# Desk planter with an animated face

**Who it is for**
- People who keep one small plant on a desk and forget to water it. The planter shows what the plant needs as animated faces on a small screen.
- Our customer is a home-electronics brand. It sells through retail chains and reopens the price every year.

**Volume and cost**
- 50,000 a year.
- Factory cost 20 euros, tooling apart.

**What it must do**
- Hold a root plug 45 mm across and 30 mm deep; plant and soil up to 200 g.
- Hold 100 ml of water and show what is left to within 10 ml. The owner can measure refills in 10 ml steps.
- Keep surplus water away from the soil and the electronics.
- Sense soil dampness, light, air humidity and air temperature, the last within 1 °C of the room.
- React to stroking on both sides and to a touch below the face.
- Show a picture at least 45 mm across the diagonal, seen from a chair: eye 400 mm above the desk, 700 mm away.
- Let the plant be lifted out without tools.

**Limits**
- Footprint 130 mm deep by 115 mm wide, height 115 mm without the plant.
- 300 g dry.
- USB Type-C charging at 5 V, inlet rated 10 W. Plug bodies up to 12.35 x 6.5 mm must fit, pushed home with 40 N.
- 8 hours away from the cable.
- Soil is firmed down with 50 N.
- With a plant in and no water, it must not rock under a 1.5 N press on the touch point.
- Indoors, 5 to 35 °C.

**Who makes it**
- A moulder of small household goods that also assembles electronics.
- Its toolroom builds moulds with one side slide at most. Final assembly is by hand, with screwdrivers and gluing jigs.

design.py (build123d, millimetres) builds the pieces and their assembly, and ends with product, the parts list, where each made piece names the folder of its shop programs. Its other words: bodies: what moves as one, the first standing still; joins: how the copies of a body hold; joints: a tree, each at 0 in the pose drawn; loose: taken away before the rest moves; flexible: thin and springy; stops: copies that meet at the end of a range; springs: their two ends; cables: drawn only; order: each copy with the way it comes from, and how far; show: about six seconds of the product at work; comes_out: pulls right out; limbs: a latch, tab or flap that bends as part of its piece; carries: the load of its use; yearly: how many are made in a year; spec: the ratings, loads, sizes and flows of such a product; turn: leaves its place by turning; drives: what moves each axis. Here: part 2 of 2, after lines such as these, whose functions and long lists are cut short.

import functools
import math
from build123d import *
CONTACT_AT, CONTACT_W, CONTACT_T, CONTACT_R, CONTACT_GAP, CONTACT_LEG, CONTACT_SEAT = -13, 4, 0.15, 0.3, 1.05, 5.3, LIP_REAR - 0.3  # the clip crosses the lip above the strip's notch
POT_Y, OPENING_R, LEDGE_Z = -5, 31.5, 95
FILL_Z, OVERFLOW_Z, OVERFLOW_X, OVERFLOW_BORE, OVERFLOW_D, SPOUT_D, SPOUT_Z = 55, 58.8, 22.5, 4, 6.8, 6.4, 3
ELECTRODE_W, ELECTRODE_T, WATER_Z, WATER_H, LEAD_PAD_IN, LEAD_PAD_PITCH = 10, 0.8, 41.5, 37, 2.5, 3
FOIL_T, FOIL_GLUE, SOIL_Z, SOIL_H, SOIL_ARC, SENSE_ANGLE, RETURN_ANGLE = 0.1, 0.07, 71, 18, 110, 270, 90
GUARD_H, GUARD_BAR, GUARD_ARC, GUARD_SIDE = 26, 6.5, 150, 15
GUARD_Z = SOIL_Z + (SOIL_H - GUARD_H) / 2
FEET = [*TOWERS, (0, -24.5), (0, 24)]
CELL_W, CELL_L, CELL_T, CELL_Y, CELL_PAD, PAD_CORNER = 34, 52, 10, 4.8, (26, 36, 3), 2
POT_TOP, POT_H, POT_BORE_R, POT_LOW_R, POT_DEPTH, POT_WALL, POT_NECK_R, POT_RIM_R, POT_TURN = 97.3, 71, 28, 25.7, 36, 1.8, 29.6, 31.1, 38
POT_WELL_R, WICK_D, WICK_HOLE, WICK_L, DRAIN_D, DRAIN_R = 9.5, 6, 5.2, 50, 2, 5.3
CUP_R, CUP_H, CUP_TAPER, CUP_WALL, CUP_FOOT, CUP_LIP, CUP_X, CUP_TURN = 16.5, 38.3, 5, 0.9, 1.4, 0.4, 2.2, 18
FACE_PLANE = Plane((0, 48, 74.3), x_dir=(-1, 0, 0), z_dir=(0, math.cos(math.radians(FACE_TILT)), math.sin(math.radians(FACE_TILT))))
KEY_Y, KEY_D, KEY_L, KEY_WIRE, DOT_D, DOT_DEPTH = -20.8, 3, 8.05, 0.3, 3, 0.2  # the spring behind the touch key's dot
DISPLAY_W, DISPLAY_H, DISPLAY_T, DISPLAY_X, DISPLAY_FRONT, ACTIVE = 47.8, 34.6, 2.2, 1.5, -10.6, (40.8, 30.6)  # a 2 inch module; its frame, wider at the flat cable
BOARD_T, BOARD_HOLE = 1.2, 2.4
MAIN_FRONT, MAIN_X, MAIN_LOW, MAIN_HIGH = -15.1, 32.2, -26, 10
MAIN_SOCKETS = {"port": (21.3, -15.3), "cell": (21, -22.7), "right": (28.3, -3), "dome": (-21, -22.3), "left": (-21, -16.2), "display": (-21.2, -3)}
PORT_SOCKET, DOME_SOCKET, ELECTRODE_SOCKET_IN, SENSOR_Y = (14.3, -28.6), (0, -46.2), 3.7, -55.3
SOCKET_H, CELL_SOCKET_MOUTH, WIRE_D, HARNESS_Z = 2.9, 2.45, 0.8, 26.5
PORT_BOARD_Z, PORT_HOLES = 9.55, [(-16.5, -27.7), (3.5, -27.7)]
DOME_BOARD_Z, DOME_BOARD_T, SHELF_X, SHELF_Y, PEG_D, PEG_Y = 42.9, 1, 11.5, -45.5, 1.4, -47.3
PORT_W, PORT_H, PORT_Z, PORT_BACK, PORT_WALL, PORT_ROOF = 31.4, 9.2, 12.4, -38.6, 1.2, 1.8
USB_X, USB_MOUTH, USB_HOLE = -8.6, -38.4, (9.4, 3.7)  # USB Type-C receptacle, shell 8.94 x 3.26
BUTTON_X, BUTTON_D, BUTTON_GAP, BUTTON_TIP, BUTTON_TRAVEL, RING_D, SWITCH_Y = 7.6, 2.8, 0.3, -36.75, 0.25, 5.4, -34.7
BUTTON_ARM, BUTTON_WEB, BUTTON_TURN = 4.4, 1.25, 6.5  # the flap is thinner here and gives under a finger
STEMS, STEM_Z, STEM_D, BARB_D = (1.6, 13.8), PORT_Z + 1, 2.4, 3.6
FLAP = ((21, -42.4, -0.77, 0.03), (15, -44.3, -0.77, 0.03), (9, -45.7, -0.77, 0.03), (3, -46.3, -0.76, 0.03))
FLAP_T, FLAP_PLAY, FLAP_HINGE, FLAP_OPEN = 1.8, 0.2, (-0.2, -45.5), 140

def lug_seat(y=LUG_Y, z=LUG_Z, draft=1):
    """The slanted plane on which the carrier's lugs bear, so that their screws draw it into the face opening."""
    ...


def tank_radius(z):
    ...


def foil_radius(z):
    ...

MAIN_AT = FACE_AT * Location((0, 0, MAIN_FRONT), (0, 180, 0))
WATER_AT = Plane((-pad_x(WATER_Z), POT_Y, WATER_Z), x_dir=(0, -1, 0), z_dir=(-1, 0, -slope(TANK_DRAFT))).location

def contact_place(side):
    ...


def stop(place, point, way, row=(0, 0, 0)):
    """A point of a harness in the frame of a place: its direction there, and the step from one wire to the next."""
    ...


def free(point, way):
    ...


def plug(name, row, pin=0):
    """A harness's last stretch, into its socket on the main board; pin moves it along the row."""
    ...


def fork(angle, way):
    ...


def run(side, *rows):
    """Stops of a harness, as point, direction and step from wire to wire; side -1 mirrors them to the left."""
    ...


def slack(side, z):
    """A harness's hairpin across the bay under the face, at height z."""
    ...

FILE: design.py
def strip_lead(side):
    """From its contact, with a hairpin beside the tank."""
    return [contact_tag(side), *run(side, ((40.5, -22, 44), (-0.4, -1, -0.3)), ((31, -35, 40.5), (-0.7, -0.7, -0.1)), ((28, -38, 36.5), (0, 0, -1)), ((31, -35, 32.5), (0.7, 0.7, 0)),
                                    ((42, -6, 32.5), (0, 1, 0)), ((40, 12, 35), (-0.3, 1, 0.5)))]


def foil_lead(pad, angle, z):
    """From a pad at the top of the water electrode to the end of a foil, at that angle round the tank."""
    x, y = pad * LEAD_PAD_PITCH, WATER_H / 2 - LEAD_PAD_IN
    side = math.copysign(1, angle - 180)
    over = Location((0, POT_Y, 0), (180 + angle) / 2)
    return [stop(WATER_AT, (x, y, ELECTRODE_T + WIRE_D / 2), (0, 1, 0.3)), stop(over, (tank_radius(z) + 2.2, 0, z - 2), (0, side, 0.6)),
            stop(Location((0, POT_Y, 0), angle), (foil_radius(z) + FOIL_T + WIRE_D / 2, 0, z), (-0.2, side, 0))]


def contact_tag(side):
    return stop(contact_place(side), (-CONTACT_GAP / 2 - CONTACT_T, 0, CONTACT_LEG - 1.5), (-1, 0, 0))


def harness(colours, *stops, d=WIRE_D):
    """Wires that run side by side through the stops."""
    colours = colours.split()
    return [{"d": d, "finish": f"{colour} plastic", "through": [["body", list(at + row * (k - (len(colours) - 1) / 2)), list(way)] for at, way, row in stops]} for k, colour in enumerate(colours)]


def copies(name, first, last):
    return [f"{name}-{k}" for k in range(first, last + 1)]


GREEN = "#b3c9af plastic"
OUT, IN, UP, DOWN = list(FACE_PLANE.z_dir), list(-FACE_PLANE.z_dir), [0, 0, 1], [0, 0, -1]
product = {
    "name": "Smart planter with expression display",
    "yearly": 50000,
    "pieces": {
        "Lower shell": {"folder": "lower_shell", "material": "ABS", "finish": GREEN},
        "Upper shell": {"folder": "upper_shell", "material": "ABS", "finish": GREEN},
        "Tank": {"folder": "tank", "material": "ABS", "finish": "#8c8e90 plastic"},
        "Inner pot": {"folder": "inner_pot", "material": "PP", "finish": "#d6d6d4 plastic"},
        "Measuring cup": {"folder": "measuring_cup", "material": "PP", "finish": "clear"},
        "Face window": {"folder": "face_window", "material": "PC", "finish": "clear"},
        "Lens": {"folder": "lens", "material": "acrylic", "finish": "clear"},
        "Display carrier": {"folder": "display_carrier", "material": "ABS", "finish": "black plastic"},
        "Dome": {"folder": "dome", "material": "PC", "finish": "clear"},
        "Port flap": {"folder": "port_flap", "material": "silicone", "finish": "#cfcfcf plastic"},
        "Touch strip": {"folder": "touch_strip", "material": "fabric", "finish": "#b4b4b2 fabric"},
        "Strip contact": {"folder": "strip_contact", "material": "phosphor bronze", "finish": "nickel", "flexible": True},
        "Touch key spring": {"folder": "touch_key_spring", "material": "spring steel", "finish": "tin"},
        "Touch key foil": {"folder": "touch_key_foil", "material": "copper", "finish": "black paint"},
        "Display pad": {"folder": "display_pad", "material": "foam", "finish": "black foam"},
        "Cell pad": {"folder": "cell_pad", "material": "foam", "finish": "black foam"},
        "Main board": {"folder": "main_board", "material": "FR4", "finish": "#1d2a5a plastic"},
        "Port board": {"folder": "port_board", "material": "FR4", "finish": "#1d2a5a plastic"},
        "Dome board": {"folder": "dome_board", "material": "FR4", "finish": "#1d2a5a plastic"},
        "Water electrode": {"folder": "water_electrode", "material": "FR4", "finish": "#1d2a5a plastic"},
        "Soil electrode": {"folder": "soil_electrode", "material": "copper", "finish": "tin"},
        "Soil guard": {"folder": "soil_guard", "material": "copper", "finish": "tin"},
        "Display": {"bought": "2 inch colour LCD 320 x 240 with LED backlight, 3.3 V 0.2 W, 12-way flat cable", "material": "glass", "finish": "#1c2420 plastic", "grams": 10},
        "Cell": {"bought": "lithium polymer cell 103450, 3.7 V 2 Ah, with protection circuit, thermistor and 3-way lead", "finish": "aluminium", "grams": 38},
        "Power switch": {"bought": "side-acting tactile switch 4.5 x 3.4, 12 V 50 mA, 1.6 N", "finish": "steel", "grams": 0.1},
        "Switch plunger": {"bought": "side-acting tactile switch 4.5 x 3.4, 12 V 50 mA, 1.6 N", "finish": "black plastic", "grams": 0.01},
        "Card socket": {"bought": "microSD push-pull socket with spring clip, 12 x 11.4 x 1.4", "finish": "steel", "grams": 0.4},
        "Memory card": {"bought": "microSD memory card", "finish": "black plastic", "grams": 0.25},
        "Wick": {"bought": "polyester felt wick 6 x 50", "material": "felt", "finish": "white felt", "grams": 0.3},
        "Tank seal": {"bought": "ORING 62x1.5", "material": "silicone"},
        "Foot": {"bought": "FOOT 8x2", "finish": "#cfcfcf plastic"},
        "Screw": {"bought": "TAPPING 2x6"},
    },
    "bodies": {"body": [], "pot": ["Inner pot-1", "Wick-1"], "cup": ["Measuring cup-1"], "plunger": ["Switch plunger-1"]},
    "joins": [
        ["Face window-1", "Upper shell-1", "glue"], ["Lens-1", "Display carrier-1", "glue"], ["Display-1", "Display carrier-1", "glue"], ["Display pad-1", "Display-1", "glue"],
        ["Touch key spring-1", "Main board-1", "solder"], ["Power switch-1", "Port board-1", "solder"], ["Card socket-1", "Main board-1", "solder"],
        ["Memory card-1", "Card socket-1", "clamp"],  # the socket's own springs hold it
        ["Dome-1", "Upper shell-1", "glue"], ["Touch key foil-1", "Face window-1", "glue"], ["Port flap-1", "Lower shell-1", "snap"], ["Cell pad-1", "Lower shell-1", "glue"], ["Cell-1", "Cell pad-1", "glue"],
        ["Wick-1", "Inner pot-1", "press"], *[[c, "Tank-1", "glue"] for c in ("Water electrode-1", *copies("Soil electrode", 1, 2), "Soil guard-1")],
        ["Dome board-1", "Lower shell-1", "glue"],  # a dab at each peg
        *[[f"Touch strip-{k}", f"Strip contact-{k}", "glue"] for k in (1, 2)],  # conductive adhesive
        *[[c, "Lower shell-1", "clamp"] for c in copies("Strip contact", 1, 2)],
        *[[c, "Lower shell-1", "glue"] for c in copies("Touch strip", 1, 2) + copies("Foot", 1, len(FEET))],
    ],
    # No axis is driven: the planter speaks by its screen, and these are moved by hand.
    "joints": [
        {"name": "pot", "type": "turn-slide", "on": "body", "moves": "pot", "at": [0, POT_Y, LEDGE_Z], "axis": UP, "range": {"slide": [0, 85], "turn": [-180, 180]}, "comes_out": True},
        {"name": "cup", "type": "slide", "on": "pot", "moves": "cup", "at": [CUP_X, POT_Y, POT_TOP - POT_DEPTH], "axis": UP, "range": [0, 60], "loose": True},
        {"name": "power", "type": "slide", "on": "body", "moves": "plunger", "at": [BUTTON_X, BUTTON_TIP, PORT_Z], "axis": [0, 1, 0], "range": [0, BUTTON_TRAVEL]},
    ],
    "drives": [],
    "stops": [{"joint": "power", "at": BUTTON_TRAVEL, "between": ["Switch plunger-1", "Power switch-1"]}],
    "limbs": [
        {"name": "flap", "of": "Port flap-1", "box": [[-20, -55, 4], [FLAP_HINGE[0] - 0.1, PORT_BACK + 1, 20]], "at": [*FLAP_HINGE, PORT_Z], "axis": UP, "range": [0, FLAP_OPEN]},
        {"name": "button", "of": "Port flap-1", "box": [[BUTTON_X - BUTTON_ARM, -55, 4], [BUTTON_X + BUTTON_ARM, BUTTON_TIP + 0.5, 20]], "at": [STEMS[0], FLAP[3][1] + FLAP_T / 2, PORT_Z], "axis": [0, FLAP[3][2], 1], "range": [0, BUTTON_TURN]},
    ],
    "springs": [{"copy": "Touch key spring-1", "from": ["body", list(FACE_PLANE.from_local_coords((0, KEY_Y, MAIN_FRONT)))], "to": ["body", list(FACE_PLANE.from_local_coords((0, KEY_Y, MAIN_FRONT + KEY_L)))]}],
    # Rails
    #   5 V, 0.8 A: USB Type-C socket and resettable fuse on the port board, by the port harness to the charger on the main board
    #   3.7 V, 0.5 A: the cell, by its lead; a MOSFET hands the load to the 5 V while that is there
    #   3.3 V, 0.25 A mean: regulator on the main board, for the radio module, memory card, display and sensors
    # Inputs and outputs, all at the radio module
    #   display: SPI and a backlight switch, by its flat cable; knock: accelerometer on the main board, I2C
    #   light, air temperature and humidity: dome board, I2C, by the dome harness; power button: by the port harness
    #   water level, soil moisture and leaf touch: touch inputs, with the shield output for the guard, by the tank harness and three short leads to the foils
    #   left and right strips: touch inputs, by a lead each; key under the screen: touch input, by its spring and foil
    # The dome harness joins like pins, with a half twist under the dome board: 1 SCL yellow, 2 SDA green, 3 ground black, 4 3.3 V red
    # Each lead between the halves is long enough for the top to lie on its crown in front of the lower shell, and to be lifted in
    "cables": [
        *harness("white red red black black", stop(Pos(*PORT_SOCKET, PORT_Z), (2.4, 0, 0), (1, 0, 0), (0, 1, 0)), stop(Location(), (24.5, -30.5, 18.5), (0.4, -0.1, 1), (-0.6, 0.2, 0.5)), fork(325, 1),
                 free((39, POT_Y, HARNESS_Z), (0, 1, 0)), fork(30, 1), *slack(1, 28.8),
                 *run(1, ((25, 30, 37), (0, -0.6, 1), (-0.8, 0, 0.1)), ((22, 27, 45), (-0.1, 0.1, 1), (-0.9, 0, 0))), plug("port", (-1, 0, 0))),
        *harness("red black green yellow", stop(Pos(*DOME_SOCKET, DOME_BOARD_Z), (0, 0, -SOCKET_H), DOWN, (1, 0, 0)), stop(Location(), (-4, -43.5, 30), (-1, 0.4, -0.8), (0.3, 1.1, 0.2)), free((-18, -39.5, HARNESS_Z), (-1, 0.55, 0)),
                 fork(215, -1), free((-39, POT_Y, HARNESS_Z), (0, 1, 0)), fork(150, -1), *slack(-1, 24),
                 *run(-1, ((25, 31.5, 32), (0, -0.4, 1), (-0.8, 0, 0.1)), ((22, 30, 39), (-0.2, 0.1, 1), (-0.9, 0, 0))), plug("dome", (1, 0, 0))),
        *harness("black white red", *run(1, ((0, CELL_Y + CELL_L / 2, 12.5), (0, 1, 0), (1.1, 0, 0)), ((-6, 36.5, 13), (-1, 0, 0.1), (0, 1.1, 0)), ((-26, 26.5, 13), (-1, -0.9, 0), (-0.7, 0.8, 0)),
                                         ((-29, 23.8, 17), (0, 0, 1), (-0.7, 0.8, 0)), ((-26, 26.5, 21), (1, 0.9, 0), (-0.7, 0.8, 0)), ((-2, 38.5, 20), (1, 0.1, 0), (0, 1.1, 0)),
                                         ((15, 41, 22.5), (1, 0.1, 0.5), (0.3, 1, -0.3)), ((21, 42.5, 34), (0, 0, 1), (1.15, 0.2, 0))),
                 stop(MAIN_AT, (MAIN_SOCKETS["cell"][0], MAIN_SOCKETS["cell"][1] - CELL_SOCKET_MOUTH, BOARD_T + 2), (0, 1, 0), (1.25, 0, 0)), d=1),
        *harness("yellow black green blue", stop(WATER_AT, (0, ELECTRODE_SOCKET_IN - WATER_H / 2 - 2.4, ELECTRODE_T + SOCKET_H / 2), (0, -1, 0), (1, 0, 0)),
                 *run(-1, ((35.2, 0.5, 18.5), (0, 1, 0), (0, 0, -0.9)), ((34.8, 6, 24), (0, 0.1, 1), (0, 0.9, 0)), ((34, 9, 38), (-0.2, 0.6, 1), (-0.1, 0.7, -0.4)), ((24, 25, 48), (-0.5, 1, 0.35), (-0.8, -0.3, -0.1))),
                 plug("left", (1, 0, 0), 1)),
        *harness("green", *foil_lead(0, SENSE_ANGLE - SOIL_ARC / 2 + 4, SOIL_Z)),
        *harness("blue", *foil_lead(1, SENSE_ANGLE - GUARD_ARC / 2 + 9, GUARD_Z - 3)),
        *harness("black", *foil_lead(-1, RETURN_ANGLE + SOIL_ARC / 2 - 4, SOIL_Z - 4)),
        *harness("grey", *strip_lead(-1), free((-29, 26, 47), (0.6, 1, 0.6)), plug("left", (1, 0, 0), -2.5)),
        *harness("grey", *strip_lead(1), free((33, 21, 55), (-0.3, 0.3, 1)), plug("right", (0, 1, 0), 0.5)),
        *harness("orange " * 12, *[stop(MAIN_AT, (x, MAIN_SOCKETS["display"][1], z), way, (0, 0.5, 0)) for x, z, way in (
            (-DISPLAY_W / 2 - DISPLAY_X, MAIN_FRONT - DISPLAY_FRONT + DISPLAY_T - 0.3, (-1, 0, 0)), (-28.5, 0, (0, 0, 1)), (-25.6, BOARD_T + 1, (1, 0, 0)))], d=0.2),
    ],
    # The port, dome, tank and strip leads are plugged into the main board on the bench, before the screen goes into its shell, and the tank
    # harness into the water electrode where that stands clear of the top. With the top lying beside the open lower shell, the port board
    # and the loose dome board get their plugs, the strips' contacts are clipped on, and last the cell is plugged in at the top's rim.
    "order": [
        {"put": ["Lower shell-1"]},
        {"group": "port", "steps": [{"put": ["Port board-1"]}, {"put": ["Power switch-1", "Switch plunger-1"], "from": UP, "travel": 10}]},
        {"put": ["@port"], "path": [[0, 1.15, 0], [0, 0, 50]]},
        {"put": copies("Screw", 11, 12), "from": UP, "travel": 50},
        {"put": ["Port flap-1"], "from": [0, -1, 0], "travel": 20},
        {"put": ["Cell pad-1"], "from": UP, "travel": 50},
        {"put": ["Cell-1"], "from": UP, "travel": 50},
        {"group": "top", "steps": [
            {"put": ["Upper shell-1"]},
            {"put": ["Dome-1"], "from": DOWN, "travel": 15},
            {"group": "window", "steps": [{"put": ["Face window-1"]}, {"put": ["Touch key foil-1"], "from": IN, "travel": 15}]},
            {"put": ["@window"], "from": OUT, "travel": 25},
            {"group": "screen", "steps": [
                {"put": ["Display carrier-1"]},
                {"put": ["Lens-1"], "from": OUT, "travel": 15},
                {"put": ["Display-1"], "from": IN, "travel": 20},
                {"put": ["Display pad-1"], "from": IN, "travel": 20},
                {"group": "main", "steps": [
                    {"put": ["Main board-1"]},
                    {"put": ["Card socket-1"], "from": IN, "travel": 10},
                    {"put": ["Touch key spring-1"], "from": OUT, "travel": 10},
                    {"put": ["Memory card-1"], "path": [[-11.2, 0, 0], [10 * v for v in IN]]}]},
                {"put": ["@main"], "from": IN, "travel": 25},
                {"put": copies("Screw", 1, 4), "from": IN, "travel": 20}]},
            {"put": ["@screen"], "path": [list(-2.5 * lug_seat().y_dir), [0, 0, -55]]},
            {"put": copies("Screw", 5, 6), "from": DOWN, "travel": 40},
            {"group": "tank", "steps": [
                {"put": ["Tank-1"]},
                {"put": ["Water electrode-1"], "from": [-1, 0, 0], "travel": 15},
                {"put": ["Soil electrode-1", "Soil guard-1"], "from": [0, -1, 0], "travel": 30},
                {"put": ["Soil electrode-2"], "from": [0, 1, 0], "travel": 30},
                {"put": ["Tank seal-1"], "from": UP, "travel": 10}]},
            {"put": ["@tank"], "from": DOWN, "travel": 65},
            {"put": copies("Screw", 7, 10), "from": DOWN, "travel": 80}]},
        {"put": ["Dome board-1"], "from": UP, "travel": 15},
        {"put": copies("Strip contact", 1, 2), "from": UP, "travel": 10},
        {"put": ["@top"], "from": UP, "travel": 55},
        {"put": copies("Screw", 13, 16), "from": DOWN, "travel": 20},
        {"put": copies("Foot", 1, len(FEET)), "from": DOWN, "travel": 10},
        {"put": ["Touch strip-1"], "from": [-1, -0.6, 0], "travel": 20},
        {"put": ["Touch strip-2"], "from": [1, -0.6, 0], "travel": 20},
        {"group": "pot", "steps": [{"put": ["Inner pot-1"]}, {"put": ["Wick-1"], "from": DOWN, "travel": WICK_L}]},
        {"put": ["@pot"], "from": UP, "travel": 85},
        {"put": ["Measuring cup-1"], "from": UP, "travel": 50},
    ],
    "show": [
        {"move": {"cup": 60}, "seconds": 0.8},
        {"move": {"pot.slide": 80}, "seconds": 1},
        {"move": {"pot.turn": 90}, "seconds": 0.6},
        {"move": {"pot.slide": 0}, "seconds": 1},
        {"move": {"flap": FLAP_OPEN}, "seconds": 0.8},
        {"move": {"button": BUTTON_TURN, "power": BUTTON_TRAVEL}, "seconds": 0.3},
        {"light": True, "seconds": 0.7},
        {"move": {"button": 0, "power": 0, "flap": 0, "cup": 0}, "seconds": 1},
    ],
    "carries": [{"on": ["Inner pot-1"], "newtons": 2}, {"on": ["Tank-1"], "newtons": 1}],  # plant with soil, and 100 ml of water
    "spec": {"size": [114, 100, 100], "grams": 270, "volts": 5, "watts": 10, "run_hours": 8, "celsius": [5, 35],
             "flows": [{"of": "water", "bar": 0, "in": [OVERFLOW_X, POT_Y, OVERFLOW_Z - 1], "out": [OVERFLOW_X, POT_Y, SPOUT_Z + 1], "bore": OVERFLOW_BORE - 0.5}], "loads": [
        {"on": "Port board-1", "newtons": 40, "way": [0, 1, 0], "at": [USB_X, USB_MOUTH + 2, PORT_BOARD_Z + BOARD_T]},  # a charging plug, pushed home
        {"on": "Inner pot-1", "newtons": 50, "way": DOWN, "at": [0, POT_Y + POT_LOW_R / 1.5, POT_TOP - POT_DEPTH]}]},  # soil, firmed down
}
